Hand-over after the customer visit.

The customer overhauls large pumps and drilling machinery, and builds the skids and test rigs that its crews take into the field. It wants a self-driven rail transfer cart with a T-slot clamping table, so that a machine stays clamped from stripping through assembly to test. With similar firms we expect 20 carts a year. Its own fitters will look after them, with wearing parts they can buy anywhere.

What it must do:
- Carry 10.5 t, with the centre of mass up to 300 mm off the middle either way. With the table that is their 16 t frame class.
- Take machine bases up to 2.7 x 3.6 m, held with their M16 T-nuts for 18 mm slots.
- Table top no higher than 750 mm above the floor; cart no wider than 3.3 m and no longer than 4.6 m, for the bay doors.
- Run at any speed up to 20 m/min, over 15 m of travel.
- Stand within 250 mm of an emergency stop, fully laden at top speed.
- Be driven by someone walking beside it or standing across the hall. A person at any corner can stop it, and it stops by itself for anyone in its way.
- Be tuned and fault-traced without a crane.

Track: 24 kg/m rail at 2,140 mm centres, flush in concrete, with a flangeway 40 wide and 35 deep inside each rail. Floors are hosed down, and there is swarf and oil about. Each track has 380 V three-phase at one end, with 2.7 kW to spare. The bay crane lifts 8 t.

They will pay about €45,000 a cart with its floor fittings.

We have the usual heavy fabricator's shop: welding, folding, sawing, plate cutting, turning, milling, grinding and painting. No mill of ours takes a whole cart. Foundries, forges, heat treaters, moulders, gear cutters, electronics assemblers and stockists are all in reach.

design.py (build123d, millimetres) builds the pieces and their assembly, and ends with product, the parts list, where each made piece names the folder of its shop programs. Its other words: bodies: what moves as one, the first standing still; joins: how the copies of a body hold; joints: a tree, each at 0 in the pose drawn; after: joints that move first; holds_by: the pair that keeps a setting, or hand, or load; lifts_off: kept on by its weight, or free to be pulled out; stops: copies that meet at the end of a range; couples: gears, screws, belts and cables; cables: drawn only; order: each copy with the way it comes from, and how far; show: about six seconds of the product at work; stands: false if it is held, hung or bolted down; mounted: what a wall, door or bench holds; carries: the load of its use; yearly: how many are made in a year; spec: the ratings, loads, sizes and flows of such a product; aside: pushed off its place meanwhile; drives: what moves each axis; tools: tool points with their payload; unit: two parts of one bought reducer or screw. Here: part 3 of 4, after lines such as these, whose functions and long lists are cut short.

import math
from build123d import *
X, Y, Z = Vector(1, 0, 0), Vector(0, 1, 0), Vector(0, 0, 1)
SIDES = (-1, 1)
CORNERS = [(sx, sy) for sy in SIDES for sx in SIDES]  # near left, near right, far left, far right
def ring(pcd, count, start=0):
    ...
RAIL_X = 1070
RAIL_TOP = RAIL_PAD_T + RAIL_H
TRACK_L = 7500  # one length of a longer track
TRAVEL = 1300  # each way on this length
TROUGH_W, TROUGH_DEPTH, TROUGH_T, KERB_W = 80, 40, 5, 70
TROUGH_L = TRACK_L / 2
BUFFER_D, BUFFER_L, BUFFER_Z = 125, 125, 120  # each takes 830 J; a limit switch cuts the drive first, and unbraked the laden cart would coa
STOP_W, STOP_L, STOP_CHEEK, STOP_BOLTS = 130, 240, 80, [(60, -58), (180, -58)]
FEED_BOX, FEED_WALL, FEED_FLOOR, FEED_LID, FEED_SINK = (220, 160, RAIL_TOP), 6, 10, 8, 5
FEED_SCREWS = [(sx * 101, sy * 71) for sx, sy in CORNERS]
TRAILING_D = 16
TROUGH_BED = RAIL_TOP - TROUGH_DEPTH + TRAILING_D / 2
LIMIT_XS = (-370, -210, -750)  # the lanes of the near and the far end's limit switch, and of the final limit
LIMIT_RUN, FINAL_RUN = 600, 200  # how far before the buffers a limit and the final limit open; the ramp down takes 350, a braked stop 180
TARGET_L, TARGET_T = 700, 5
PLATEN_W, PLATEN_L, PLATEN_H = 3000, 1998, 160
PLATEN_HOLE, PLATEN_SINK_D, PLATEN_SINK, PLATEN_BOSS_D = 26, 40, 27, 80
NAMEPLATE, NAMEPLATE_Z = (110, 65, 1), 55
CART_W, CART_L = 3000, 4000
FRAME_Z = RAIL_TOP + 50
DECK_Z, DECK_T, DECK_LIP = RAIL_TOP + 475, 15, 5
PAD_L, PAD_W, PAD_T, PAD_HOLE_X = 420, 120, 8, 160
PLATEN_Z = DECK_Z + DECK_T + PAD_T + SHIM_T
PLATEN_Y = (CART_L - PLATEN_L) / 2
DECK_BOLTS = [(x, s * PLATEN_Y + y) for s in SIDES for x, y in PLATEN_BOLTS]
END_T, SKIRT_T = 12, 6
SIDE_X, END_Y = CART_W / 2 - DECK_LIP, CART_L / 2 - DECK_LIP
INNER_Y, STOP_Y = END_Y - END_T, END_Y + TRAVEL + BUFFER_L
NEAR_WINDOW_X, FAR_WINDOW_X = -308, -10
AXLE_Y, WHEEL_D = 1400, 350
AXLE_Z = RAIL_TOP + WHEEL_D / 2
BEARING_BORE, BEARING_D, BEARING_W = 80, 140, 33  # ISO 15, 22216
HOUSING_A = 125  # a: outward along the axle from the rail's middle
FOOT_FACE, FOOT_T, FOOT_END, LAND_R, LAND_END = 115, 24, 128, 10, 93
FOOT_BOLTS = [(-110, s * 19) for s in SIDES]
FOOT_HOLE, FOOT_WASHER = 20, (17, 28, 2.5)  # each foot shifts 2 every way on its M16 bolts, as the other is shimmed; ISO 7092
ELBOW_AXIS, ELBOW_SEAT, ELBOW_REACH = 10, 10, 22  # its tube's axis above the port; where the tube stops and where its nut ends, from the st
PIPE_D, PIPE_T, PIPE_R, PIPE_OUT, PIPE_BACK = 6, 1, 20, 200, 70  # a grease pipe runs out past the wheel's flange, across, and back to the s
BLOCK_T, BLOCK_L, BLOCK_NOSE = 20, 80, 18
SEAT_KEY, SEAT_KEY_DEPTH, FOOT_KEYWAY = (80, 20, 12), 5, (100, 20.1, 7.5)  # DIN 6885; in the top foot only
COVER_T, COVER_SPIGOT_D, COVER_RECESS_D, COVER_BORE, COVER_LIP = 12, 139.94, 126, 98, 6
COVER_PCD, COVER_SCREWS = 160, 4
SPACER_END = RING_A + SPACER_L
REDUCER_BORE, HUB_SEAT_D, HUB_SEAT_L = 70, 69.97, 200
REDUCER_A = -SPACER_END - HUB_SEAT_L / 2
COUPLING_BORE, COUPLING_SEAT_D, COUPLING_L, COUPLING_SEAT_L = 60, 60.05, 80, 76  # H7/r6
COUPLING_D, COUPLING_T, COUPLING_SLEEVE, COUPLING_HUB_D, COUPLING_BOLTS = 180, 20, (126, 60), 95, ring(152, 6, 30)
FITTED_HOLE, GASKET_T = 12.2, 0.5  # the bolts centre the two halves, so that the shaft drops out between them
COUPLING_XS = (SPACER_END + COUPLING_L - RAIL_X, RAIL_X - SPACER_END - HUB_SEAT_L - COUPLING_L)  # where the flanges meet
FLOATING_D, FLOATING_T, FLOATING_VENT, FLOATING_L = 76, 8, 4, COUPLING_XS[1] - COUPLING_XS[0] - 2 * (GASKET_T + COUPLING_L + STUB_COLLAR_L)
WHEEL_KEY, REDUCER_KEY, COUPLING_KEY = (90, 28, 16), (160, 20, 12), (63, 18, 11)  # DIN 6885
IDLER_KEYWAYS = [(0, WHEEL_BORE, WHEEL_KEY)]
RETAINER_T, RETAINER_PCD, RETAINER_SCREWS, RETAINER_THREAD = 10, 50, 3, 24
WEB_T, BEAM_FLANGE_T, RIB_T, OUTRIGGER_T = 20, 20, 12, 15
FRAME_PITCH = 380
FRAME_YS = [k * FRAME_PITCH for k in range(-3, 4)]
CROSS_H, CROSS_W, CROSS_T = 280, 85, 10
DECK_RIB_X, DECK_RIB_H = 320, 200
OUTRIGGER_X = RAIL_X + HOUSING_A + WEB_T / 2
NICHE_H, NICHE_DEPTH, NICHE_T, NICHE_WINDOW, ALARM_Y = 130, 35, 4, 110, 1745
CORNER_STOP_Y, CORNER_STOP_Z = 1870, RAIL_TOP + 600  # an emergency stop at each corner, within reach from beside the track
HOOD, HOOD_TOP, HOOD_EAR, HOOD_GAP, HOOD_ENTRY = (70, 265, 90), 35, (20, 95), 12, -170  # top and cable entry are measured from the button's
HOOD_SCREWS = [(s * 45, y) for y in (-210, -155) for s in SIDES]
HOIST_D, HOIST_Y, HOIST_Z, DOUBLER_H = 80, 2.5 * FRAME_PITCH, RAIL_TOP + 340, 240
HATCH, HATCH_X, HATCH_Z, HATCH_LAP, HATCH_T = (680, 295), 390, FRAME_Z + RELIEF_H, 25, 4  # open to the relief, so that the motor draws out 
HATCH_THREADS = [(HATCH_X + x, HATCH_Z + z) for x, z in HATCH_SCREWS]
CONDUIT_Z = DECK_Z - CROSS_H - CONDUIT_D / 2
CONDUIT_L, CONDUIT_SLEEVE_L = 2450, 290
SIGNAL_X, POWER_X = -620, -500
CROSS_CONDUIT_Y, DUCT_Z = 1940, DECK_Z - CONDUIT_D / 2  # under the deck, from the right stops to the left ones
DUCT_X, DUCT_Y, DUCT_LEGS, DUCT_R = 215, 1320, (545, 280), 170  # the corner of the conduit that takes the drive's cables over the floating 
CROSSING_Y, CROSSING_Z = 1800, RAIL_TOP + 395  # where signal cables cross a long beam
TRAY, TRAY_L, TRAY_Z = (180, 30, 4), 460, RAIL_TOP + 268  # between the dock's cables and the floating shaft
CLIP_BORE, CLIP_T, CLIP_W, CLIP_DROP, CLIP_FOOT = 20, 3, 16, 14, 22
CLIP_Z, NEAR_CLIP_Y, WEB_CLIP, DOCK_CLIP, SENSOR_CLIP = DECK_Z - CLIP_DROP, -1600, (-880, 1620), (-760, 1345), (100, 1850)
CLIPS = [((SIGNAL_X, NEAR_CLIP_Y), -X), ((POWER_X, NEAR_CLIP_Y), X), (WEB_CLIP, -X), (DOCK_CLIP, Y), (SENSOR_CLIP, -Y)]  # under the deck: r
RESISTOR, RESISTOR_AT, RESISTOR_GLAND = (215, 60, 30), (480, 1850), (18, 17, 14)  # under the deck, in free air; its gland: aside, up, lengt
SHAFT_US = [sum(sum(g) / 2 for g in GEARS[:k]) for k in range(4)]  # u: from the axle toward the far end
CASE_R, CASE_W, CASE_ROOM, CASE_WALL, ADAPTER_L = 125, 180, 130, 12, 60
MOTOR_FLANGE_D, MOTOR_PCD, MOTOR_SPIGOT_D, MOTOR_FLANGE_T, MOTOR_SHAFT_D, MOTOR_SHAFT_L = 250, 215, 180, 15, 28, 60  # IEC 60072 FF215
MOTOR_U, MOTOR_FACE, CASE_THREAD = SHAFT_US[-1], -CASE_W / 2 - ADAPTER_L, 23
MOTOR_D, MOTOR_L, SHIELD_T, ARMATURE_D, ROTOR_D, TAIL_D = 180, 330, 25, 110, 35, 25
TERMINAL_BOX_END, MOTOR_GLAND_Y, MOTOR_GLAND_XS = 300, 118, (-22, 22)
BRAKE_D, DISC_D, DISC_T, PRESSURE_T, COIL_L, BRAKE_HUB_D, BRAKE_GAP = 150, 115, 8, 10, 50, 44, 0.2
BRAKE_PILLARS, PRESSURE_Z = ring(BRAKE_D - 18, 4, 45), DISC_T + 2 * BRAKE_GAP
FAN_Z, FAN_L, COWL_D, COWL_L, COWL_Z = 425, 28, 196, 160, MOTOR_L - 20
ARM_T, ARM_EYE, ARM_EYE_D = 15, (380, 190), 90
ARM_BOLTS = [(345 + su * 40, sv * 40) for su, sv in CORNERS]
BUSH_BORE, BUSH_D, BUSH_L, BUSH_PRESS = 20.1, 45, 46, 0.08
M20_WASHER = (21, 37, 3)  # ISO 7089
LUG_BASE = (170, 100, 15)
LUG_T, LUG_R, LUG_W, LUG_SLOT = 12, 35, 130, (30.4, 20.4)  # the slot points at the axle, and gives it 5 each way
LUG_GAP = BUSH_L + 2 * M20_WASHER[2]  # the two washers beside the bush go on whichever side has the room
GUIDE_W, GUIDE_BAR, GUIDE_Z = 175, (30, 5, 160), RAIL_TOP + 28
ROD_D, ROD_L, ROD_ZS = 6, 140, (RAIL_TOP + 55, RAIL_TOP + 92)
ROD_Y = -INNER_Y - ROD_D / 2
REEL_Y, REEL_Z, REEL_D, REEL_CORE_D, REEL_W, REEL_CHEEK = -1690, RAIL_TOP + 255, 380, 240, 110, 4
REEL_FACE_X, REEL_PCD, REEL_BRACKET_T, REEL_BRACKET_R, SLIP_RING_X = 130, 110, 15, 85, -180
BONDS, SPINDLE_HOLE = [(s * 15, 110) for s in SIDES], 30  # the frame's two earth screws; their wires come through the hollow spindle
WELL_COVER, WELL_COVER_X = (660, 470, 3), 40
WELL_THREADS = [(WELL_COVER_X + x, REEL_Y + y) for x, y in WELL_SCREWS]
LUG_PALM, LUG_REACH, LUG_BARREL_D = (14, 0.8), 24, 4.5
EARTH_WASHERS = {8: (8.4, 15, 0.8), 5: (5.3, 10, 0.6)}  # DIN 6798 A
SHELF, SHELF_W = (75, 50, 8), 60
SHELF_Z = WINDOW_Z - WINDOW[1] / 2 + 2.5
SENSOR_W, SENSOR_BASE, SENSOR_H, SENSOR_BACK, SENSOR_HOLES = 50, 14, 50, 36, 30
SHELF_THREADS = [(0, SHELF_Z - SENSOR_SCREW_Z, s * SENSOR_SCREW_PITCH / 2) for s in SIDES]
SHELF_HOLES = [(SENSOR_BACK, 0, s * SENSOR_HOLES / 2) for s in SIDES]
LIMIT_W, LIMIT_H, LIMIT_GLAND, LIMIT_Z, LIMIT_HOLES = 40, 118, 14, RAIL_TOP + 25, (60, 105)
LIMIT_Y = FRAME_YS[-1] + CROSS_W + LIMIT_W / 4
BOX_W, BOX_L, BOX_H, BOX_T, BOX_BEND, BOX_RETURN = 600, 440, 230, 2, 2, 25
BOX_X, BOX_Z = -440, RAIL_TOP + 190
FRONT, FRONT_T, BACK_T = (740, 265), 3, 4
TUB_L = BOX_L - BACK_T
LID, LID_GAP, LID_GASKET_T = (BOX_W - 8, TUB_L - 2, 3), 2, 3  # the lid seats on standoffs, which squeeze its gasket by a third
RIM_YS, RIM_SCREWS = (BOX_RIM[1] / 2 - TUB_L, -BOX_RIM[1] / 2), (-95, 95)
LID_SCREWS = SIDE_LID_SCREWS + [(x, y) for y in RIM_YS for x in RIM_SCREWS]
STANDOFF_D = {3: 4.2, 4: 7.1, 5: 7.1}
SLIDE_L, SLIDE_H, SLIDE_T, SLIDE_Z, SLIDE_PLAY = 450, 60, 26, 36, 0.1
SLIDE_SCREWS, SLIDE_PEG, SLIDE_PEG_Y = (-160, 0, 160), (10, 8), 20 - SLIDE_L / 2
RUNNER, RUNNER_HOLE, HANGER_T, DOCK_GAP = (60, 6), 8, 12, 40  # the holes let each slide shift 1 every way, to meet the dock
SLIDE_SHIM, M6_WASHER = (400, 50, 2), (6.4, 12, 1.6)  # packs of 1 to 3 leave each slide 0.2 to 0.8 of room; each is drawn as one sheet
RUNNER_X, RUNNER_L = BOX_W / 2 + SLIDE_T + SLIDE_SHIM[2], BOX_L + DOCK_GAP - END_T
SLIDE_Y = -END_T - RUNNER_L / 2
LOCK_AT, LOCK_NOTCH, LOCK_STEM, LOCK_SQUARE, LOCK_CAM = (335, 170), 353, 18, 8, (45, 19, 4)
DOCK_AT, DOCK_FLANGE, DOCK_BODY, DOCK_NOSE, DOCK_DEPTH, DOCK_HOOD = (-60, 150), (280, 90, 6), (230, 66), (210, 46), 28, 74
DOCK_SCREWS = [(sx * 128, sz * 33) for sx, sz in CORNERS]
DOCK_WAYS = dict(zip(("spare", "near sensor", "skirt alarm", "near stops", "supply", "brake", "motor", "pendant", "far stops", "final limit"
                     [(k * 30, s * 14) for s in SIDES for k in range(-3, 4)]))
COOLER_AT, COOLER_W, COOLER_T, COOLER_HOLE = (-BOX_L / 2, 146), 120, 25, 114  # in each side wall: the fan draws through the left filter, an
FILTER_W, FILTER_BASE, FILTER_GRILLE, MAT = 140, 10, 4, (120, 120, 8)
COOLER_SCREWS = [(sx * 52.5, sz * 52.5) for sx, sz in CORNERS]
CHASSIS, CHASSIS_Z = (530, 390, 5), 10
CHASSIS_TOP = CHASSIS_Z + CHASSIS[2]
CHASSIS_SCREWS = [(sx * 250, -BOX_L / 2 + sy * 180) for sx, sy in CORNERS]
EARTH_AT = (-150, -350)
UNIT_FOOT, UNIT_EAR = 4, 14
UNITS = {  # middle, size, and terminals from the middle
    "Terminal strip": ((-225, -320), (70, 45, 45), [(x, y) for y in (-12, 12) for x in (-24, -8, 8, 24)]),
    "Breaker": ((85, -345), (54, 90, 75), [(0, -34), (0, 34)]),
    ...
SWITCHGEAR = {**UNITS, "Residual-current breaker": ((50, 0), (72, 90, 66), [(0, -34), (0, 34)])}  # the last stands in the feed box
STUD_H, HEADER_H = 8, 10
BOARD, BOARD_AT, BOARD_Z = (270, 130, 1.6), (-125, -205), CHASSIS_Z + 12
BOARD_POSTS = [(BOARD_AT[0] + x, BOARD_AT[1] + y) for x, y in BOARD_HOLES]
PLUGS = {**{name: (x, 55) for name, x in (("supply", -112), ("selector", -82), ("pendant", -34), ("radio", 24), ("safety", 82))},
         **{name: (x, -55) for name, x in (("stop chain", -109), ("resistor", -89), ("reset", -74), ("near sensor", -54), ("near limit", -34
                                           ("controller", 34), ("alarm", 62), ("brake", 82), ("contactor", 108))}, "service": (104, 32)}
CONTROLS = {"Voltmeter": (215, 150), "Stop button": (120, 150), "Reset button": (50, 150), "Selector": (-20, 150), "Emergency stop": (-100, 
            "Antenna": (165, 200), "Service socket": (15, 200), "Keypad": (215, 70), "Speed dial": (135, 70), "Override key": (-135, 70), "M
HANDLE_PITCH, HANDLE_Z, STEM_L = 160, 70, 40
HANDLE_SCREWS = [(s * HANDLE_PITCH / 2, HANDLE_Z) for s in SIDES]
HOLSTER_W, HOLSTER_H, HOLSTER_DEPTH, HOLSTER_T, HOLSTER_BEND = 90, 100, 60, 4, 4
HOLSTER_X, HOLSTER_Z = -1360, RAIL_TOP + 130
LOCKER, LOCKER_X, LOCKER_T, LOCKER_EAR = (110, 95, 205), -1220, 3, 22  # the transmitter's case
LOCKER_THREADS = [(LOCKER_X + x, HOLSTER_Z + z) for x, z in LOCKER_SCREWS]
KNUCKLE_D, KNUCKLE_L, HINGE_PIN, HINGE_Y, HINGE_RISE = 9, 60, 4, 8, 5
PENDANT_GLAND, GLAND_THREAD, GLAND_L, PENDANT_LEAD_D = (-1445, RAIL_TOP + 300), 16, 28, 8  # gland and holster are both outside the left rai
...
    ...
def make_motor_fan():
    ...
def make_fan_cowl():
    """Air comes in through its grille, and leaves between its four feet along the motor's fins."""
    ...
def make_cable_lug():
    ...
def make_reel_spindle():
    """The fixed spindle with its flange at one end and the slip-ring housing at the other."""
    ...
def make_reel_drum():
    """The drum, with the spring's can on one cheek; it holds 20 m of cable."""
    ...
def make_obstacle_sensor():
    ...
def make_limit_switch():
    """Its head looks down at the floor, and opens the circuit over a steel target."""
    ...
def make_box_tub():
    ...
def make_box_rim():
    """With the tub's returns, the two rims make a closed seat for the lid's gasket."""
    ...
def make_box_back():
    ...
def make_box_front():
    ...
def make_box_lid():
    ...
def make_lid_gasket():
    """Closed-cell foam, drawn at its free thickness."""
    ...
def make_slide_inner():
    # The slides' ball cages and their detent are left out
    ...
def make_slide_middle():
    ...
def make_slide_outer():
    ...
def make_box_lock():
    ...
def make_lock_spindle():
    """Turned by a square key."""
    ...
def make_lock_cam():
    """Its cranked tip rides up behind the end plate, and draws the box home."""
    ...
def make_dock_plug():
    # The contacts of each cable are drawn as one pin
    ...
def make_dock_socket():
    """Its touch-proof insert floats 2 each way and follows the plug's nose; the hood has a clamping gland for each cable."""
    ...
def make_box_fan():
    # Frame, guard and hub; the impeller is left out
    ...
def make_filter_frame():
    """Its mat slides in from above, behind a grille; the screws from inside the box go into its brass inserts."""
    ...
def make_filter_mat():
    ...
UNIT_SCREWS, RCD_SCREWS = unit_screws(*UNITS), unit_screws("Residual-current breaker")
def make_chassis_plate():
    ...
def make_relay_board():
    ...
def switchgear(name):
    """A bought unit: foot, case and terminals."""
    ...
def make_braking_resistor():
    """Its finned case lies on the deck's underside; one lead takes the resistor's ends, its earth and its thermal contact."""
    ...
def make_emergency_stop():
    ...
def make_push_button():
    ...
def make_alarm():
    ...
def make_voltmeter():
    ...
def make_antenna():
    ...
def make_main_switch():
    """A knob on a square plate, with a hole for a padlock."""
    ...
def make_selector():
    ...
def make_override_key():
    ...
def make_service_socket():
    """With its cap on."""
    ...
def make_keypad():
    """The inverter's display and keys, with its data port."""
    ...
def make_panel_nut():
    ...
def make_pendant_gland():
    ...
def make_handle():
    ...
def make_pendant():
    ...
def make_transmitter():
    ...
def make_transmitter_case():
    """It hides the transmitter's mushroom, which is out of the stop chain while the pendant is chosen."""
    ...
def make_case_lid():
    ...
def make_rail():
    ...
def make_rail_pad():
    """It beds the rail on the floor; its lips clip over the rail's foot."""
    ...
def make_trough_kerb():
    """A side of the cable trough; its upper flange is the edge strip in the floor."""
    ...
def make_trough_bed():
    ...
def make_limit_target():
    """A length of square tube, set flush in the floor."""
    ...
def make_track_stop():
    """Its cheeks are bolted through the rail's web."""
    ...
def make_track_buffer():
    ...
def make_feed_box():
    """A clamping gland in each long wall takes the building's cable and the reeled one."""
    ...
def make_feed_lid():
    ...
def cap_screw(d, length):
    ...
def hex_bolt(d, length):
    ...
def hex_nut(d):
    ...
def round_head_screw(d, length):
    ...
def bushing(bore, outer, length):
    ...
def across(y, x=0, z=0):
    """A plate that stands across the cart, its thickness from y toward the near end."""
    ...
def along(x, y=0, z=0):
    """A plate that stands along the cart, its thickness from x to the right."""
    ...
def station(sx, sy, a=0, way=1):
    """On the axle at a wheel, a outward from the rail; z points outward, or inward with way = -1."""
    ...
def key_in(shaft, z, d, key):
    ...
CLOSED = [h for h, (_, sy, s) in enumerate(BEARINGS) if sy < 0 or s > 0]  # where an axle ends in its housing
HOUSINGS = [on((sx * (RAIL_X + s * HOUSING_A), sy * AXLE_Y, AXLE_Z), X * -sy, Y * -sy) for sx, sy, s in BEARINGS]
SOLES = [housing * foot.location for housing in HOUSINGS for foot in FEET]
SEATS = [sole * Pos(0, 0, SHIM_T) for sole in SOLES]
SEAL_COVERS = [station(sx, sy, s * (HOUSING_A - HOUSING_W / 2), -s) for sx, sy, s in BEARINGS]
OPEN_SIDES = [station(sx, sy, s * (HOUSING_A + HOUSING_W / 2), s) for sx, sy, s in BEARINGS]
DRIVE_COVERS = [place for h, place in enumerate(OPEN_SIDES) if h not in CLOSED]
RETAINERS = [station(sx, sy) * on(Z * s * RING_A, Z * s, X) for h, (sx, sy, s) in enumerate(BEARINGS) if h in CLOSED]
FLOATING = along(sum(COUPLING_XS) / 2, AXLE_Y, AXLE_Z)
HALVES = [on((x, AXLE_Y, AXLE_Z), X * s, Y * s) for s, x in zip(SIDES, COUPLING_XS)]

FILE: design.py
RIGID_HALVES = [on((x - s * GASKET_T, AXLE_Y, AXLE_Z), X * -s, Y) for s, x in zip(SIDES, COUPLING_XS)]
PORTS = [housing * NIPPLE_AT for housing in HOUSINGS]
REDUCER = station(1, 1, REDUCER_A)
MOTOR = REDUCER * on((MOTOR_U, 0, MOTOR_FACE), -Z, -X)
EYE = REDUCER * Pos(*ARM_EYE, (CASE_W + ARM_T) / 2)
EYE_SIDES = [EYE * on(Z * s * (LUG_GAP / 2 + LUG_T + M20_WASHER[2]), Z * s, X) for s in SIDES]
REEL = along(0, REEL_Y, REEL_Z)
LUGS = [REEL * Pos(u, v, REEL_FACE_X + REEL_BRACKET_T + EARTH_WASHERS[8][2]) * Rot(0, 0, -90) for u, v in BONDS]
SHELVES = [on((x, s * INNER_Y, SHELF_Z), X * s, Y * -s) for s, x in zip(SIDES, (NEAR_WINDOW_X, FAR_WINDOW_X))]
SENSORS = [Pos(x, s * (INNER_Y - SENSOR_BACK), SHELF_Z) for s, x in zip(SIDES, (NEAR_WINDOW_X, FAR_WINDOW_X))]
LIMITS = [Pos(x, LIMIT_Y - LIMIT_W / 2, LIMIT_Z) for x in LIMIT_XS]
BOX = Pos(BOX_X, END_Y, BOX_Z)
SLIDES = [BOX * Pos(s * BOX_W / 2, SLIDE_Y, SLIDE_Z) * Rot(0, 90 - 90 * s, 0) for s in SIDES]
RUNNER_SCREWS = [place * on((SLIDE_T + SLIDE_SHIM[2] + RUNNER[1], y, 0), X) for place in SLIDES for y in SLIDE_SCREWS]
NICHE = on((SKIRT_T + NICHE_DEPTH - SIDE_X, -ALARM_Y, CROSSING_Z), -X, -Y)
SKIRT_ALARM = NICHE * Pos(0, 0, NICHE_T)
HOODS = [on((sx * SIDE_X, sy * CORNER_STOP_Y, CORNER_STOP_Z), X * sx, Y * sx) for sx, sy in CORNERS]
FILTERS = [BOX * on((s * BOX_W / 2, *COOLER_AT), X * s, Y * s) for s in SIDES]
STOPS = [Pos(sx * RAIL_X, sy * STOP_Y, RAIL_TOP) * Rot(0, 0, 90 - 90 * sy) for sx, sy in CORNERS]
CONDUITS = [*[on((x, 0, CONDUIT_Z), Y) for x in (SIGNAL_X, POWER_X)], *[on((0, s * CROSS_CONDUIT_Y, DUCT_Z), X) for s in SIDES]]
CONDUIT_SLEEVES = [on((-RAIL_X, s * CROSSING_Y, CROSSING_Z), X) for s in SIDES]
DUCT = Pos(DUCT_X, DUCT_Y, DUCT_Z)
CONDUIT_ENDS = [place * on(Z * s * length / 2, Z * s) for places, length in ((CONDUITS, CONDUIT_L), (CONDUIT_SLEEVES, CONDUIT_SLEEVE_L)) for place in places for s in SIDES]
CONDUIT_ENDS += [DUCT * on(X * -DUCT_LEGS[0], -X), DUCT * on(Y * DUCT_LEGS[1], Y)]
CONDUIT_ENDS += [place * Pos(0, HOOD_ENTRY, 0) for place in HOODS]  # the skirts' cable holes take the same bush
RESISTOR_PLACE = on((*RESISTOR_AT, DECK_Z), -Z, X)
TARGETS = [(LIMIT_XS[0], -1, LIMIT_RUN), (LIMIT_XS[1], 1, LIMIT_RUN), *[(LIMIT_XS[2], s, FINAL_RUN) for s in SIDES]]
FEED = Pos(0, -(TRACK_L + FEED_BOX[1]) / 2, 0)
RCD = FEED * Pos(*SWITCHGEAR["Residual-current breaker"][0], FEED_FLOOR)
PADS = [Pos(x, y, DECK_Z + DECK_T) * Rot(0, 0, 180 * (x < 0)) * Pos(-PAD_HOLE_X, 0, 0) for x, y in DECK_BOLTS]
MIDDLE_PADS = [Pos(0, y, DECK_Z + DECK_T) for y in FRAME_YS if y]
SINKS = [Pos(x, y, PLATEN_Z + PLATEN_H - PLATEN_SINK) for x, y in DECK_BOLTS]
LOCKER_PLACE = Pos(LOCKER_X, END_Y, HOLSTER_Z)
HANDSETS = [Pos(HOLSTER_X, END_Y + HANDSET[1] / 2 + 2, HOLSTER_Z + HOLSTER_T), LOCKER_PLACE * Pos(0, 2 * HINGE_Y + HANDSET[1] / 2 + 2, LOCKER_T)]
GLAND = on((PENDANT_GLAND[0], END_Y, PENDANT_GLAND[1]), Y)


def on_front(spot):
    return BOX * on((spot[0], FRONT_T, spot[1]), Y, -X)


def on_back(spot):
    return BOX * on((spot[0], -BOX_L, spot[1]), -Y, X)


def on_chassis(spot, z=0):
    return BOX * Pos(*spot, CHASSIS_TOP + z)


def behind(place, panel):
    return place * Pos(0, 0, -panel) * Rot(180, 0, 0)


def spot(place, x=0, y=0, z=0):
    return (place * Pos(x, y, z)).position


def facing(place):
    return spot(place, z=1) - spot(place)


def grease_line(k):
    """From wheel k's inboard housing to its skirt's window: the way that the pipe leaves, and the places of pipe, both elbows and block."""
    (sx, sy), port = CORNERS[k], PORTS[2 * k]
    way, out = (Y * sy + Z).normalized(), X * sx
    pipe = on(spot(port, z=ELBOW_AXIS), out.cross(way), out)
    face = spot(pipe, PIPE_SPAN + ELBOW_AXIS, PIPE_BACK)
    return way, pipe, on(spot(port), facing(port), way), on(face, -out, way), on(face, Z * sx * sy, out) * Pos(0, 0, -BLOCK_T / 2)


PIPE_WAYS, PIPES, PORT_ELBOWS, BLOCK_ELBOWS, BLOCKS = zip(*map(grease_line, range(len(CORNERS))))
NIPPLES = PORTS[1::2] + [block * on((BLOCK_T, 0, BLOCK_T / 2), X) for block in BLOCKS]
CORNER_STOPS = [place * Pos(0, 0, HOOD[2]) for place in HOODS]
PLUG, LOCK = on_back(DOCK_AT), on_front(LOCK_AT)
SOCKET, CAM = PLUG * Pos(0, 0, DOCK_GAP), LOCK * Pos(0, 0, -LOCK_STEM - 0.1)

if __name__ == "__main__":
    platen, web, cross_beam, outrigger, housing = make_platen(), make_beam_web(), make_cross_beam(), make_outrigger(), make_bearing_housing()
    top_seat, side_seat, diaphragm, deck_rib = make_housing_seat(), make_side_seat(), make_diaphragm(), make_deck_rib()
    bolting_pad, bolting_shim, middle_pad, middle_shim = make_bolting_pad(), make_bolting_shim(), make_middle_pad(), make_middle_shim()
    wheel, idler_axle, retainer, flexible_half, m20_washer = make_wheel(), make_axle_end(), make_retainer(), make_coupling_half(), bushing(*M20_WASHER)
    seal_cover, blind_cover, seal, outer_ring, inner_ring = make_seal_cover(), make_blind_cover(), make_shaft_seal(), make_bearing_outer(), make_bearing_inner()
    cover_screw, housing_bolt, seat_key = cap_screw(8, 100), cap_screw(16, 50), parallel_key(SEAT_KEY)
    assembly = Compound(children=[
        *[Pos(s * RAIL_X, 0, RAIL_TOP) * make_rail() for s in SIDES],  # Rail
        *[Pos(s * RAIL_X, 0, 0) * make_rail_pad() for s in SIDES],  # Rail pad

        *[on((sx * TROUGH_W / 2, sy * TROUGH_L / 2, RAIL_TOP / 2), X * sx, Y) * make_trough_kerb() for sx, sy in CORNERS],  # Trough kerb
        *[Pos(0, s * TROUGH_L / 2, RAIL_TOP - TROUGH_DEPTH) * make_trough_bed() for s in SIDES],  # Trough bed
        *[place * make_track_stop() for place in STOPS],  # Track stop
        *[place * on((0, 0, BUFFER_Z), -Y) * make_track_buffer() for place in STOPS],  # Track buffer
        *[place * on((STOP_W / 2, y, z), X) * hex_bolt(16, 150) for place in STOPS for y, z in STOP_BOLTS],  # Stop bolt
        *[place * on((-STOP_W / 2, y, z), -X) * hex_nut(16) for place in STOPS for y, z in STOP_BOLTS],  # Stop nut
        FEED * make_feed_box(),  # Feed box-1
        RCD * switchgear("Residual-current breaker"),  # Residual-current breaker-1
        FEED * Pos(0, 0, FEED_BOX[2] - FEED_LID) * make_feed_lid(),  # Feed lid-1
        *[FEED * Pos(x, y, z) * cap_screw(5, 10) for spots, z in ((RCD_SCREWS, FEED_FLOOR + UNIT_FOOT), (FEED_SCREWS, FEED_BOX[2] - FEED_SINK)) for x, y in spots],  # Feed screw
        *[on((x, LIMIT_Y + s * (TRAVEL - run + TARGET_L / 2), RAIL_TOP / 2), Y, X) * make_limit_target() for x, s, run in TARGETS],  # Limit target

        Pos(0, 0, DECK_Z) * make_deck(),  # Deck-1
        *[along(sx * (RAIL_X + s * HOUSING_A) - WEB_T / 2) * web for sx in SIDES for s in SIDES],  # Beam web
        *[Pos(s * RAIL_X, 0, FRAME_Z) * make_beam_flange() for s in SIDES],  # Beam flange
        *[across(y + RIB_T / 2, s * RAIL_X) * diaphragm for s in SIDES for y in FRAME_YS],  # Diaphragm
        *[on((0, y, DECK_Z - CROSS_H / 2), Y * s, X) * cross_beam for y in FRAME_YS for s in SIDES],  # Cross beam
        *[along(s * DECK_RIB_X - RIB_T / 2, y + FRAME_PITCH / 2, DECK_Z) * deck_rib for y in FRAME_YS[:-1] for s in SIDES],  # Deck rib
        *[on((s * OUTRIGGER_X, y + s * OUTRIGGER_T / 2, DECK_Z), Y * -s, X * s) * outrigger for s in SIDES for y in FRAME_YS],  # Outrigger
        *[on((sx * (SIDE_X - SKIRT_T), sy * HOIST_Y, DECK_Z), X * -sx, Y * -sx) * make_lifting_doubler() for sx, sy in CORNERS],  # Lifting doubler
        *[place * top_seat for place in SEATS[::2]],  # Housing seat
        *[place * side_seat for place in SEATS[1::2]],  # Side seat
        across(-INNER_Y) * make_near_end_plate(),  # Near end plate-1
        across(END_Y) * make_far_end_plate(),  # Far end plate-1
        along(-SIDE_X) * make_left_skirt(),  # Left skirt-1
        NICHE * make_alarm_niche(),  # Alarm niche-1
        along(SIDE_X - SKIRT_T) * make_right_skirt(),  # Right skirt-1
        *[place * make_stop_hood() for place in HOODS],  # Stop hood
        *[place * Pos(x, y, NICHE_T) * round_head_screw(6, 12) for place in HOODS for x, y in HOOD_SCREWS],  # Hood screw
        *[place * make_grease_block() for place in BLOCKS],  # Grease block
        *[place * bolting_pad for place in PADS],  # Bolting pad
        *[place * middle_pad for place in MIDDLE_PADS],  # Middle pad
        *[EYE * Pos(0, 0, z) * make_torque_lug() for z in (-LUG_GAP / 2 - LUG_T, LUG_GAP / 2)],  # Torque lug
        Pos(EYE.position.X, EYE.position.Y, DECK_Z - LUG_BASE[2]) * Rot(0, 0, 90) * make_lug_base(),  # Lug base-1
        REEL * Pos(0, 0, REEL_FACE_X) * make_reel_bracket(),  # Reel bracket-1
        *[BOX * on((s * RUNNER_X, SLIDE_Y, SLIDE_Z - RUNNER[0] / 2), Y * -s, X * s) * make_box_runner() for s in SIDES],  # Box runner
        BOX * across(-BOX_L - DOCK_GAP) * make_runner_hanger(),  # Runner hanger-1
        Pos(BOX_X + DOCK_AT[0], END_Y - BOX_L - DOCK_GAP - HANGER_T - TRAY[0] / 2, TRAY_Z) * make_cable_tray(),  # Cable tray-1
        *[place * make_limit_bracket() for place in LIMITS],  # Limit bracket
        *[place * make_conduit() for place in CONDUITS],  # Conduit
        *[place * make_conduit_sleeve() for place in CONDUIT_SLEEVES],  # Conduit sleeve
        DUCT * make_drive_conduit(),  # Drive conduit-1
        *[place * make_conduit_bush() for place in CONDUIT_ENDS],  # Conduit bush
        *[on((*ring_at, DECK_Z), -Z, way) * make_cable_clip() for ring_at, way in CLIPS],  # Cable clip
        RESISTOR_PLACE * make_braking_resistor(),  # Braking resistor-1
        *[on((x, y, DECK_Z - (CLIP_T if k < len(CLIPS) else UNIT_FOOT)), -Z) * cap_screw(5, 12) for k, (x, y) in enumerate(DECK_SCREWS)],  # Deck screw
        on((HOLSTER_X, END_Y + HOLSTER_DEPTH, HOLSTER_Z), -Y, X) * make_holster(),  # Holster-1
        LOCKER_PLACE * make_transmitter_case(),  # Transmitter case-1
        LOCKER_PLACE * make_case_lid(),  # Case lid-1
        *[on((x, END_Y + LOCKER_T, z), Y) * round_head_screw(8, 16) for x, z in LOCKER_THREADS],  # Case screw
        *[Pos(s * (GUIDE_W - GUIDE_BAR[0]) / 2, GUIDE_BAR[1] / 2 - INNER_Y, GUIDE_Z) * make_guide_bar() for s in SIDES],  # Guide bar
        *[along(0, ROD_Y, z) * make_guide_rod() for z in ROD_ZS],  # Guide rod
        *[along(0, ROD_Y, z) * make_guide_roller() for z in ROD_ZS],  # Guide roller
        across(END_Y + HATCH_T, HATCH_X, HATCH_Z) * make_hatch(),  # Hatch-1
        Pos(WELL_COVER_X, REEL_Y, DECK_Z + DECK_T) * make_reel_cover(),  # Reel cover-1
        *[on((x, END_Y + HATCH_T, z), Y) * round_head_screw(8, 16) for x, z in HATCH_THREADS],  # Panel screw
        *[Pos(x, y, DECK_Z + DECK_T + WELL_COVER[2]) * round_head_screw(8, 16) for x, y in WELL_THREADS],  # Panel screw

        *[place * Pos(0, 0, PAD_T) * bolting_shim for place in PADS],  # Bolting shim
        *[place * Pos(0, 0, PAD_T) * middle_shim for place in MIDDLE_PADS],  # Middle shim
        *[Pos(0, s * PLATEN_Y, PLATEN_Z) * platen for s in SIDES],  # Platen
        across(-CART_L / 2, 0, PLATEN_Z + NAMEPLATE_Z) * make_nameplate(),  # Nameplate-1
        *[place * m20_washer for place in SINKS],  # Platen washer
        *[place * Pos(0, 0, M20_WASHER[2]) * cap_screw(20, 160) for place in SINKS],  # Platen bolt

        *[station(s, -1) * idler_axle for s in SIDES],  # Axle end
        station(-1, 1) * make_coupled_axle_end(),  # Coupled axle end-1
        station(1, 1) * make_driven_axle_end(),  # Driven axle end-1
        *[station(*corner) * wheel for corner in CORNERS],  # Wheel
        *[key_in(station(*corner), *IDLER_KEYWAYS[0]) for corner in CORNERS],  # Wheel key
        *[station(s, 1, -SPACER_END) * make_spacer() for s in SIDES],  # Spacer
        *[place * retainer for place in RETAINERS],  # Retainer
        *[place * Pos(x, y, RETAINER_T) * hex_bolt(10, 30) for place in RETAINERS for x, y in ring(RETAINER_PCD, RETAINER_SCREWS)],  # Retainer bolt
        *[place * housing for place in HOUSINGS],  # Bearing housing
        *[place * outer_ring for place in HOUSINGS],  # Bearing outer ring
        *[place * inner_ring for place in HOUSINGS],  # Bearing inner ring
        *[station(*corner, HOUSING_A + way * BEARING_W / 2, way) * make_locating_ring() for corner in CORNERS for way in SIDES],  # Locating ring
        *[place * seal_cover for place in SEAL_COVERS],  # Seal cover
        *[place * make_drive_cover() for place in DRIVE_COVERS],  # Drive cover
        *[OPEN_SIDES[h] * blind_cover for h in CLOSED],  # Blind cover
        *[place * on(Z * COVER_T, -Z) * seal for place in SEAL_COVERS + DRIVE_COVERS],  # Shaft seal
        *[place * Pos(x, y, COVER_T) * cover_screw for place in OPEN_SIDES for x, y in ring(COVER_PCD, COVER_SCREWS)],  # Cover screw
        *[place * make_grease_nipple() for place in NIPPLES],  # Grease nipple
        *[place * make_grease_elbow() for place in PORT_ELBOWS + BLOCK_ELBOWS],  # Grease elbow
        *[place * make_grease_pipe() for place in PIPES],  # Grease pipe
        *[place * Pos(0, 0, SEAT_KEY_DEPTH - SEAT_KEY[2]) * seat_key for place in SEATS[::2]],  # Seat key
        *[place * make_housing_shim() for place in SOLES],  # Housing shim
        *[place * on((x, y, -FOOT_T), -Z) * bushing(*FOOT_WASHER) for place in SOLES for x, y in FOOT_BOLTS],  # Housing washer
        *[place * on((x, y, -FOOT_T - FOOT_WASHER[2]), -Z) * housing_bolt for place in SOLES for x, y in FOOT_BOLTS],  # Housing bolt
        FLOATING * make_floating_shaft(),  # Floating shaft-1
        *[FLOATING * on(Z * s * FLOATING_L / 2, Z * s, X) * make_shaft_stub() for s in SIDES],  # Shaft stub
        *[place * make_rigid_half() for place in RIGID_HALVES],  # Rigid half
        *[place * Pos(0, 0, -GASKET_T) * make_coupling_gasket() for place in RIGID_HALVES],  # Coupling gasket
        *[place * flexible_half for place in HALVES],  # Coupling half
        *[key_in(place, COUPLING_L - COUPLING_SEAT_L / 2, COUPLING_BORE, COUPLING_KEY) for place in HALVES + RIGID_HALVES],  # Coupling key
        *[place * Pos(x, y, COUPLING_T) * cap_screw(12, 55) for place in RIGID_HALVES for x, y in COUPLING_BOLTS],  # Coupling bolt
        *[place * Pos(x, y, COUPLING_T) * hex_nut(12) for place in HALVES for x, y in COUPLING_BOLTS],  # Coupling nut

        key_in(REDUCER, 0, REDUCER_BORE, REDUCER_KEY),  # Reducer key-1
        REDUCER * make_reducer_case(),  # Reducer case-1
        REDUCER * make_reducer_output(),  # Reducer output-1
        REDUCER * Pos(SHAFT_US[1], 0, 0) * make_reducer_slow_shaft(),  # Reducer slow shaft-1
        REDUCER * Pos(SHAFT_US[2], 0, 0) * make_reducer_fast_shaft(),  # Reducer fast shaft-1
        REDUCER * Pos(MOTOR_U, 0, 0) * make_reducer_input(),  # Reducer input-1
        MOTOR * make_motor_stator(),  # Motor stator-1
        MOTOR * make_motor_rotor(),  # Motor rotor-1
        MOTOR * Pos(0, 0, MOTOR_L + BRAKE_GAP) * make_brake_hub(),  # Brake hub-1
        MOTOR * Pos(0, 0, MOTOR_L + BRAKE_GAP) * make_brake_disc(),  # Brake disc-1
        MOTOR * Pos(0, 0, MOTOR_L + PRESSURE_Z) * make_brake_plate(),  # Brake plate-1
        MOTOR * Pos(0, 0, MOTOR_L) * make_brake_coil(),  # Brake coil-1
        MOTOR * Pos(0, 0, FAN_Z) * make_motor_fan(),  # Motor fan-1
        MOTOR * Pos(0, 0, COWL_Z) * make_fan_cowl(),  # Fan cowl-1
        *[MOTOR * Pos(x, y, MOTOR_FLANGE_T) * cap_screw(12, 35) for x, y in ring(MOTOR_PCD, 4, 45)],  # Drive screw
        REDUCER * Pos(0, 0, CASE_W / 2) * make_torque_arm(),  # Torque arm-1
        *[REDUCER * Pos(u, v, CASE_W / 2 + ARM_T) * cap_screw(16, 35) for u, v in ARM_BOLTS],  # Arm screw
        EYE * make_torque_bush(),  # Torque bush-1
        *[EYE * on(Z * s * z, Z * s) * m20_washer for z in (BUSH_L / 2, LUG_GAP / 2 + LUG_T) for s in SIDES],  # Torque washer
        EYE_SIDES[0] * hex_bolt(20, 110),  # Torque bolt-1
        EYE_SIDES[1] * hex_nut(20),  # Torque nut-1

        REEL * make_reel_spindle(),  # Reel spindle-1
        REEL * make_reel_drum(),  # Reel drum-1
        *[REEL * Pos(x, y, REEL_FACE_X + REEL_BRACKET_T) * cap_screw(12, 35) for x, y in ring(REEL_PCD, 4, 45)],  # Drive screw
        *[place * make_cable_lug() for place in LUGS],  # Cable lug
        *[place * Pos(0, 0, z) * bushing(*EARTH_WASHERS[8]) for z in (-EARTH_WASHERS[8][2], LUG_PALM[1]) for place in LUGS],  # Earth lock washer
        *[place * Pos(0, 0, LUG_PALM[1] + EARTH_WASHERS[8][2]) * cap_screw(8, 16) for place in LUGS],  # Lug screw
        *[place * make_limit_switch() for place in LIMITS[:2]],  # Limit switch
        LIMITS[2] * make_limit_switch(),  # Final limit switch-1
        *[place * on((0, LIMIT_W, z), Y) * cap_screw(5, 50) for place in LIMITS for z in LIMIT_HOLES],  # Limit screw
        *[place * make_sensor_shelf() for place in SHELVES],  # Sensor shelf
        *[place * make_obstacle_sensor() for place in SENSORS],  # Obstacle sensor
        *[place * on((x, SHELF[2], z), Y) * cap_screw(4, 16) for place in SHELVES for x, _, z in SHELF_HOLES],  # Sensor screw
        *[place * on((-END_T, y, z), -X) * round_head_screw(5, 20) for place in SHELVES for _, y, z in SHELF_THREADS],  # Shelf screw

        BOX * make_box_tub(),  # Box tub-1
        BOX * across(-TUB_L) * make_box_back(),  # Box back-1
        BOX * across(FRONT_T) * make_box_front(),  # Box front-1
        *[BOX * Pos(0, y, BOX_H - BOX_T) * make_box_rim() for y in RIM_YS],  # Box rim
        BOX * Pos(0, 0, BOX_H + LID_GAP) * make_box_lid(),  # Box lid-1
        BOX * Pos(0, 0, BOX_H + LID_GAP - LID_GASKET_T) * make_lid_gasket(),  # Lid gasket-1
        *[BOX * Pos(x, y, BOX_H - BOX_T) * bushing(4, STANDOFF_D[4], BOX_T + LID_GAP) for x, y in LID_SCREWS],  # Lid standoff
        *[BOX * Pos(x, y, BOX_H + LID_GAP + LID[2]) * round_head_screw(4, 8) for x, y in LID_SCREWS],  # Lid screw
        *[place * make_slide_inner() for place in SLIDES],  # Slide inner
        *[place * make_slide_middle() for place in SLIDES],  # Slide middle
        *[place * make_slide_outer() for place in SLIDES],  # Slide outer
        *[place * on((-BOX_T, y, 0), -X) * round_head_screw(6, 12) for place in SLIDES for y in SLIDE_SCREWS],  # Slide screw
        *[place * on(X * SLIDE_T, X, Y) * make_slide_shim() for place in SLIDES],  # Slide shim
        *[place * bushing(*M6_WASHER) for place in RUNNER_SCREWS],  # Runner washer
        *[place * Pos(0, 0, M6_WASHER[2]) * round_head_screw(6, 16) for place in RUNNER_SCREWS],  # Runner screw
        LOCK * make_box_lock(),  # Box lock-1
        LOCK * make_lock_spindle(),  # Lock spindle-1
        CAM * make_lock_cam(),  # Lock cam-1
        behind(CAM, LOCK_CAM[2]) * round_head_screw(5, 8),  # Lock screw-1
        PLUG * make_dock_plug(),  # Dock plug-1
        *[PLUG * Pos(x, y, DOCK_FLANGE[2]) * cap_screw(5, 10) for x, y in DOCK_SCREWS],  # Plug screw
        SOCKET * make_dock_socket(),  # Dock socket-1
        *[behind(SOCKET * Pos(x, y, 0), DOCK_FLANGE[2]) * cap_screw(5, 16) for x, y in DOCK_SCREWS],  # Socket screw
        behind(FILTERS[0], BOX_T) * make_box_fan(),  # Box fan-1
        *[behind(FILTERS[0] * Pos(x, y), BOX_T + COOLER_T) * cap_screw(4, 35) for x, y in COOLER_SCREWS],  # Fan screw
        *[behind(FILTERS[1] * Pos(x, y), BOX_T) * cap_screw(4, 10) for x, y in COOLER_SCREWS],  # Filter screw
        *[place * make_filter_frame() for place in FILTERS],  # Filter frame
        *[place * Pos(0, 0, FILTER_BASE) * make_filter_mat() for place in FILTERS],  # Filter mat
        *[BOX * Pos(x, y, 0) * bushing(5, STANDOFF_D[5], CHASSIS_Z) for x, y in CHASSIS_SCREWS],  # Chassis standoff
        BOX * Pos(0, 0, CHASSIS_Z) * make_chassis_plate(),  # Chassis plate-1
        *[on_chassis(spot) * cap_screw(5, 10) for spot in CHASSIS_SCREWS],  # Chassis screw
        on_chassis(EARTH_AT) * bushing(*EARTH_WASHERS[5]),  # Chassis lock washer-1
        on_chassis(EARTH_AT, EARTH_WASHERS[5][2]) * cap_screw(5, 10),  # Chassis screw-5
        *[on_chassis(spot, UNIT_FOOT) * cap_screw(5, 10) for spot in UNIT_SCREWS],  # Chassis screw
        on_chassis(UNITS["Terminal strip"][0]) * switchgear("Terminal strip"),  # Terminal strip-1
        on_chassis(UNITS["Breaker"][0]) * switchgear("Breaker"),  # Breaker-1
        on_chassis(UNITS["Contactor"][0]) * switchgear("Contactor"),  # Contactor-1
        on_chassis(UNITS["Inverter"][0]) * switchgear("Inverter"),  # Inverter-1
        on_chassis(UNITS["Safety relay"][0]) * switchgear("Safety relay"),  # Safety relay-1
        on_chassis(UNITS["Radio receiver"][0]) * switchgear("Radio receiver"),  # Radio receiver-1
        on_chassis(UNITS["Control supply"][0]) * switchgear("Control supply"),  # Control supply-1
        *[BOX * Pos(x, y, CHASSIS_Z) * bushing(3, STANDOFF_D[3], BOARD_Z - CHASSIS_Z) for x, y in BOARD_POSTS],  # Board standoff
        BOX * Pos(*BOARD_AT, BOARD_Z) * make_relay_board(),  # Relay board-1
        *[BOX * Pos(x, y, BOARD_Z + BOARD[2]) * round_head_screw(3, 6) for x, y in BOARD_POSTS],  # Board screw
        on_front(CONTROLS["Main switch"]) * make_main_switch(),  # Main switch-1
        on_front(CONTROLS["Speed dial"]) * make_selector(),  # Speed dial-1
        on_front(CONTROLS["Voltmeter"]) * make_voltmeter(),  # Voltmeter-1
        on_front(CONTROLS["Stop button"]) * make_push_button(),  # Stop button-1
        on_front(CONTROLS["Reset button"]) * make_push_button(),  # Reset button-1
        on_front(CONTROLS["Selector"]) * make_selector(),  # Selector-1
        on_front(CONTROLS["Antenna"]) * make_antenna(),  # Antenna-1
        on_front(CONTROLS["Keypad"]) * make_keypad(),  # Keypad-1
        on_front(CONTROLS["Service socket"]) * make_service_socket(),  # Service socket-1
        on_front(CONTROLS["Override key"]) * make_override_key(),  # Override key-1
        GLAND * make_pendant_gland(),  # Pendant gland-1
        *[place * make_emergency_stop() for place in (on_front(CONTROLS["Emergency stop"]), *CORNER_STOPS)],  # Emergency stop
        *[place * make_alarm() for place in (on_front(CONTROLS["Alarm"]), SKIRT_ALARM)],  # Alarm
        *[behind(on_front(spot), FRONT_T) * make_panel_nut() for spot in (*CONTROLS.values(), LOCK_AT)],  # Panel nut
        *[behind(place, NICHE_T) * make_panel_nut() for place in (SKIRT_ALARM, *CORNER_STOPS)],  # Panel nut
        on_front((0, HANDLE_Z)) * make_handle(),  # Handle-1
        *[behind(on_front(spot), FRONT_T) * cap_screw(6, 12) for spot in HANDLE_SCREWS],  # Handle screw
        HANDSETS[0] * make_pendant(),  # Pendant-1
        HANDSETS[1] * make_transmitter(),  # Transmitter-1
    ])

# ---------------------------------------------------------------- wiring

POWER_D, SIGNAL_D, RESISTOR_D = 12, 7, 9  # cores of 2.5 mm2; control cable; silicone cable
BUNDLE_D, WIRE_D = 8, 4  # in the box: three phases of 2.5 mm2 in one sleeve; other wires
BEND = 3.6  # bend radius in diameters
IN_CONDUIT = ring(11, 3, 90)  # three cables side by side
IN_DUCT = {"motor": (6, -5), "resistor": (-6, -6), "brake": (5, 7), "far sensor": (-5, 7)}  # toward the outside of its bend, and up
RISE_Y = AXLE_Y - 110  # where cables climb to the dock, well ahead of the floating shaft and its tray


def lead(d, finish, *corners, body="cart", radii=None):
    """A cable along straight runs, with each corner rounded; radii: {number of a corner: its own radius}."""
    points = [Vector(p) for p in corners]
    ways = [(b - a).normalized() for a, b in zip(points, points[1:])]
    through = [(points[0], ways[0])]
    for k, (corner, before, after) in enumerate(zip(points[1:], ways, ways[1:]), 1):
        cut = (radii or {}).get(k, BEND * d) * math.tan(math.radians(before.get_angle(after)) / 2)
        through += [(corner - before * cut, before), (corner + after * cut, after)]
    through.append((points[-1], ways[-1]))
    return {"d": d, "finish": finish, "through": [[body, list(p), list(way)] for p, way in through]}


def terminal(name, k):
    middle, size, terminals = SWITCHGEAR[name]
    return spot(on_chassis(middle) if name in UNITS else RCD, *terminals[k], size[2] + STUD_H)


def plug(name):
    return spot(BOX * Pos(*BOARD_AT, BOARD_Z + BOARD[2]), *PLUGS[name], HEADER_H)


def level(point, height):
    return Vector(point.X, point.Y, BOX_Z + height)


def bridge(d, finish, a, b, height):
    return lead(d, finish, a, level(a, height), level(b, height), b, body="box")


def from_front(name, end, back=25):
    start = spot(on_front(CONTROLS[name]), z=-STEM_L)
    return lead(WIRE_D, CONTROL_WIRE, start, start - Y * back, level(end, CONTROLS[name][1]), end, body="box")


def over_the_top(name, d, finish, end, rise, aside=0):
    out = [spot(on_front(CONTROLS[name]), aside, up, -STEM_L - back) for up, back in ((0, 0), (0, 5 * d), (rise, 5 * d))]
    return lead(d, finish, *out, level(end, CONTROLS[name][1] + rise), end, body="box")


def in_dock(way, back=0):
    """The plug's terminal of that way, inside the box."""
    return spot(PLUG, *DOCK_WAYS[way], -DOCK_DEPTH - back)


def from_dock(way, end, finish=None):
    return lead(WIRE_D, finish or CONTROL_WIRE, in_dock(way), in_dock(way, 25), Vector(end.X, end.Y, in_dock(way).Z), end, body="box")


def to_dock(d, way, *corners, radii=None):
    """A cable on the frame, which turns at its last corner for its gland in the socket's hood."""
    mouth, last = spot(SOCKET, *DOCK_WAYS[way], DOCK_HOOD), Vector(corners[-1])
    return lead(d, SHEATH, *corners, (mouth.X, last.Y, mouth.Z), mouth, radii=radii)


def dock_z(way):
    return in_dock(way).Z


def through_conduit(x, up, *corners):
    """From the near end's last corner up to a clip under the deck, and down into a conduit."""
    y = Vector(corners[-1]).Y
    return [*corners, (x, y, CLIP_Z + up), (x, NEAR_CLIP_Y + 80, CLIP_Z + up), (x, -RISE_Y, CONDUIT_Z + up)]


def signal_lead(k, way, rise_y, *corners):
    x, up = SIGNAL_X + IN_CONDUIT[k][0], IN_CONDUIT[k][1]
    return to_dock(SIGNAL_D, way, *through_conduit(x, up, *corners), (x, rise_y, CONDUIT_Z + up), (x, rise_y, dock_z(way)))


def through_sleeve(y, *corners):
    """From its last corner behind the left skirt through the sleeve in the long beam."""
    return [*corners, (-OUTRIGGER_X - 55, y, CROSSING_Z), (WEB_CLIP[0], y, CROSSING_Z)]


def from_hood(k, aside):
    """From the emergency stop of corner k down inside its hood, and in through the skirt."""
    start, way = spot(CORNER_STOPS[k], z=-STEM_L) + Y * aside, facing(CORNER_STOPS[k]) * -1
    return [start, start + way * 30, *[start + way * reach + Z * HOOD_ENTRY for reach in (30, 105)]]


def stop_link(end):
    """From the right emergency stop of that end to the left one."""
    left, right = [from_hood(2 * end + k, 5 * SIDES[end]) for k in (0, 1)]
    mouths = [(s * (CONDUIT_L / 2 + 40), SIDES[end] * CROSS_CONDUIT_Y, DUCT_Z) for s in (1, -1)]
    return lead(SIGNAL_D, SHEATH, *right, *mouths, *left[::-1])


def along_the_web(d, way, aside, *corners):
    """From the far sleeve through two clips under the deck."""
    x, y, last = WEB_CLIP[0] + aside, DOCK_CLIP[1] + aside, Vector(corners[-1])
    return to_dock(d, way, *corners[:-1], (x, last.Y, last.Z), (x, WEB_CLIP[1] + 60, CLIP_Z), (x, y, CLIP_Z), (in_dock(way).X, y, CLIP_Z))


def duct_lead(d, way, *corners):
    """From its last corner into the drive's conduit, and through it to the dock."""
    (aside, up), last = IN_DUCT[way], Vector(corners[-1])
    x, y, z = DUCT_X + aside, DUCT_Y - aside, DUCT_Z + up
    rise = [(x, last.Y, last.Z)] * (last.Z < z - 2 * BEND * d)
    way_in = [*corners, *rise, (x, last.Y, z)]
    return to_dock(d, way, *way_in, (x, y, z), (in_dock(way).X, y, z), radii={len(way_in): DUCT_R + aside})


def earth_lead(k):
    start, end = spot(REEL, BONDS[k][0] / 3, 0, REEL_FACE_X), spot(LUGS[k], LUG_REACH, 0, LUG_BARREL_D / 2 + LUG_PALM[1] / 4)
    return lead(WIRE_D, EARTH, start, start + X * 40, end - Z * 20, end)


def feed_lead(k):
    """From a gland of the feed box to the residual-current breaker."""
    mouth, end = spot(FEED, 0, SIDES[k] * (FEED_BOX[1] / 2 - FEED_WALL), TROUGH_BED), terminal("Residual-current breaker", k)
    return lead(WIRE_D, BROWN, mouth, mouth - Y * SIDES[k] * 20, end + Z * 20, end, body="track")


def limit_lead(k, way):
    start = spot(LIMITS[k], 0, LIMIT_W / 2, LIMIT_H + LIMIT_GLAND)
    return to_dock(SIGNAL_D, way, start, start + Z * 60)


SHEATH, CONTROL_WIRE, RED, BLACK, BROWN = "black rubber", "#3060c0 plastic", "#c0281e plastic", "black plastic", "#70421e plastic"
EARTH = "#7fb030 plastic"
WINDING_R = (REEL_CORE_D + TRAILING_D) / 2
GUIDE_GAP_Z = sum(ROD_ZS) / 2
ALARM_OUT = spot(SKIRT_ALARM, 0, -5, -STEM_L)
FAR_SENSOR_OUT, NEAR_SENSOR_OUT = spot(SENSORS[1], 0, -SENSOR_W / 2, SENSOR_BASE / 2), spot(SENSORS[0], 0, SENSOR_W / 2, SENSOR_BASE / 2)
BRAKE_OUT, MOTOR_OUT = [spot(MOTOR, x, MOTOR_GLAND_Y, TERMINAL_BOX_END) for x in MOTOR_GLAND_XS]
PENDANT_TOP, PENDANT_IN = spot(HANDSETS[0], z=PENDANT_H + 30), spot(GLAND)
EARTH_SCREW = spot(on_chassis(EARTH_AT), z=5)
SUPPLY_OUT, RESISTOR_OUT = spot(REEL, z=SLIP_RING_X), spot(RESISTOR_PLACE, -RESISTOR[0] / 2 - RESISTOR_GLAND[2], *RESISTOR_GLAND[:2])
FAN_IN = [spot(FILTERS[0], 0, up, -BOX_T - COOLER_T - back) for up, back in ((58, 30), (0, 30), (0, 0))]

# Supply rails
#   380 V three-phase, 5 A (8 A at the inverter's torque limit), 2.5 mm2: feed box with its residual-current breaker, reeled cable, slip rings, dock, main switch, breaker C16, main contactor, inverter, dock, motor.
#   The inverter charges its own link through a resistor, ramps up in 3 s and down in 2, and burns the 1.4 kJ of a laden stop in the braking resistor under the deck.
#   Its dial sets 0 to 20 m/min; it is tuned, and its trips are read, on the keypad with the box shut. The voltmeter hangs on the control supply's fused input.
#   24 V DC, 4 A, its minus earthed: control supply behind the breaker, relay board, safety relay (0.1 A), box fan (0.2 A). No wire on 380 V is under 1.5 mm2.
#   A pair from the control supply ends on one way of the terminal strip: it feeds the final limit (0.05 A) through the dock, and its minus takes both limit switches' returns.
#   Earth, twice 2.5 mm2, as IEC 61800-5-1 asks: two cores of the reeled cable, two slip rings, two screws on the reel's bracket, two leading pins of the dock, chassis plate; from there inverter, motor, resistor.
# Loads and inputs
#   Brake 1.3 A: relay K4, plug "brake". K4 follows the inverter's brake relay, so the brake opens under torque and shuts at rest.
#   Contactor coil 0.25 A: safety relay, plug "contactor"; its mirror contact lies in the reset loop. Both coils are clamped at 40 V, and the brake shuts in 0.06 s.
#   Both alarms 0.4 A: from the press of a key until the brake has shut, plug "alarm". Enable, direction and slow speed: plug "controller".
#   Pendant and radio receiver, chosen by the selector: plugs "pendant", "radio", "selector". Each travel key has two contacts, one on each side of the coil of K2 or K3.
#   Each end's obstacle sensor and limit switch, in series, hold K5 or K6, which passes that direction's key: plugs "near sensor", "near limit" and the far ones.
#   K5 and K6 pick up only while no key is pressed (K1), so after any stop the cart starts only on a new press. The motor's fan sits on its shaft.
#   Stop chain, two channels of closed contacts that the safety relay watches for shorts: five emergency stops, stop button, final limit, the pendant's mushroom,
#   and the radio's, which the selector bridges for the pendant; the resistor's thermal contact lies in one channel. The override key bridges the final limit while it is held.
#   Opening it takes the inverter's torque off on both its inputs, and drops the contactor and the brake's coil, until the reset button is pressed.
#   The service socket shows the rail, the stop chain, both ends' sensors and the brake to a meter, each through 10 kilohm: plug "service".
#   No cable crosses to the box: drawing it parts the dock, the stop chain's pins first, and leaves the box dead.
# Each cable has up to ten cores, and is drawn as one strand to one terminal; the pendant's screened spiral lead, 0.6 m at rest and 3 m drawn, is drawn plain
CABLES = [
    to_dock(POWER_D, "supply", *through_conduit(POWER_X, 0, SUPPLY_OUT, SUPPLY_OUT - X * 110), (POWER_X, RISE_Y, CONDUIT_Z)),
    duct_lead(POWER_D, "motor", MOTOR_OUT),
    duct_lead(SIGNAL_D, "brake", BRAKE_OUT),
    duct_lead(RESISTOR_D, "resistor", RESISTOR_OUT, RESISTOR_OUT - X * 30),
    duct_lead(SIGNAL_D, "far sensor", FAR_SENSOR_OUT, *[(FAR_WINDOW_X, SENSOR_CLIP[1], z) for z in (FAR_SENSOR_OUT.Z, CLIP_Z)]),
    signal_lead(1, "skirt alarm", RISE_Y, *through_sleeve(5 - CROSSING_Y, ALARM_OUT, ALARM_OUT + X * 30)),
    signal_lead(0, "near stops", RISE_Y - 20, *through_sleeve(-5 - CROSSING_Y, *from_hood(0, 5))),
    signal_lead(2, "near sensor", RISE_Y + 20, NEAR_SENSOR_OUT, NEAR_SENSOR_OUT + Y * 100),
    *[stop_link(end) for end in (0, 1)],
    along_the_web(SIGNAL_D, "far stops", -4.5, *through_sleeve(CROSSING_Y - 5, *from_hood(2, -5))),
    *[limit_lead(k, way) for k, way in enumerate(("near limit", "far limit", "final limit"))],
    along_the_web(PENDANT_LEAD_D, "pendant", 4.5, PENDANT_TOP, *[PENDANT_TOP + Vector(0, y, z) for y, z in ((0, 60), (90, 60), (90, -200))], *[PENDANT_IN + Vector(0, 115, z) for z in (-115, 0)],
                  (PENDANT_IN.X, CROSSING_Y + 5, PENDANT_IN.Z), *[(x, CROSSING_Y + 5, z) for x, z in ((-1370, PENDANT_IN.Z), (-OUTRIGGER_X - 45, CROSSING_Z), (WEB_CLIP[0], CROSSING_Z))]),
    *[earth_lead(k) for k in (0, 1)],
    *[feed_lead(k) for k in (0, 1)],
    lead(BUNDLE_D, BLACK, in_dock("supply"), in_dock("supply", 40),
         *[spot(on_front(CONTROLS["Main switch"]), 5, up, -STEM_L - back) for up, back in ((66, 65), (0, 65), (0, 0))], body="box"),
    over_the_top("Main switch", BUNDLE_D, BLACK, terminal("Breaker", 0), 62, -5),
    bridge(BUNDLE_D, BLACK, terminal("Breaker", 1), terminal("Contactor", 0), 145),
    bridge(BUNDLE_D, BLACK, terminal("Contactor", 1), terminal("Inverter", 0), 190),
    lead(BUNDLE_D, BLACK, in_dock("motor"), in_dock("motor", 45), level(terminal("Inverter", 1) - X * 70, 195), level(terminal("Inverter", 1), 195), terminal("Inverter", 1), body="box"),
    lead(WIRE_D, RED, in_dock("resistor"), in_dock("resistor", 60), level(terminal("Inverter", 2) - X * 80, 180), level(terminal("Inverter", 2), 180), terminal("Inverter", 2), body="box"),
    lead(WIRE_D, BLACK, in_dock("resistor"), in_dock("resistor", 75), level(terminal("Inverter", 3) + Vector(-110, 15), 185), level(terminal("Inverter", 3), 185), terminal("Inverter", 3), body="box"),
    from_dock("supply", terminal("Terminal strip", 0), EARTH),
    bridge(WIRE_D, EARTH, terminal("Terminal strip", 0), EARTH_SCREW, 90),
    bridge(WIRE_D, EARTH, terminal("Inverter", 6), EARTH_SCREW, 212),
    bridge(WIRE_D, BROWN, terminal("Breaker", 1), terminal("Control supply", 0), 122),
    from_front("Voltmeter", terminal("Control supply", 0), 35),
    bridge(WIRE_D, RED, terminal("Control supply", 1), plug("supply"), 90),
    lead(WIRE_D, RED, terminal("Control supply", 2), level(terminal("Control supply", 2), 204), *FAN_IN, body="box"),
    bridge(WIRE_D, RED, terminal("Control supply", 2), terminal("Terminal strip", 1), 112),
    bridge(WIRE_D, EARTH, terminal("Control supply", 3), EARTH_SCREW, 102),
    bridge(WIRE_D, CONTROL_WIRE, terminal("Safety relay", 0), plug("safety"), 150),
    bridge(WIRE_D, CONTROL_WIRE, terminal("Safety relay", 1), terminal("Inverter", 8), 200),
    bridge(WIRE_D, CONTROL_WIRE, terminal("Terminal strip", 4), plug("stop chain"), 95),
    bridge(WIRE_D, CONTROL_WIRE, terminal("Radio receiver", 0), plug("radio"), 142),
    bridge(WIRE_D, CONTROL_WIRE, terminal("Inverter", 4), plug("controller"), 180),
    bridge(WIRE_D, CONTROL_WIRE, terminal("Contactor", 2), plug("contactor"), 126),
    *[from_dock(way, plug(way)) for way in ("near sensor", "near limit", "far limit", "far sensor", "brake", "pendant", "resistor")],
    from_dock("skirt alarm", plug("alarm")),
    *[from_dock(way, terminal("Terminal strip", k)) for k, way in enumerate(("final limit", "far stops", "near stops"), 1)],
    *[from_dock(way, terminal("Terminal strip", 1)) for way in ("near limit", "far limit")],
    from_front("Emergency stop", terminal("Terminal strip", 5)),
    from_front("Stop button", terminal("Terminal strip", 6), 15),
    from_front("Reset button", plug("reset"), 20),
    from_front("Selector", plug("selector"), 30),
    from_front("Alarm", plug("alarm")),
    from_front("Service socket", plug("service")),
    over_the_top("Override key", WIRE_D, CONTROL_WIRE, terminal("Terminal strip", 7), 45),
    over_the_top("Keypad", WIRE_D, CONTROL_WIRE, terminal("Inverter", 7), 115),
    from_front("Antenna", terminal("Radio receiver", 1)),
    over_the_top("Speed dial", WIRE_D, CONTROL_WIRE, terminal("Inverter", 5), 105),
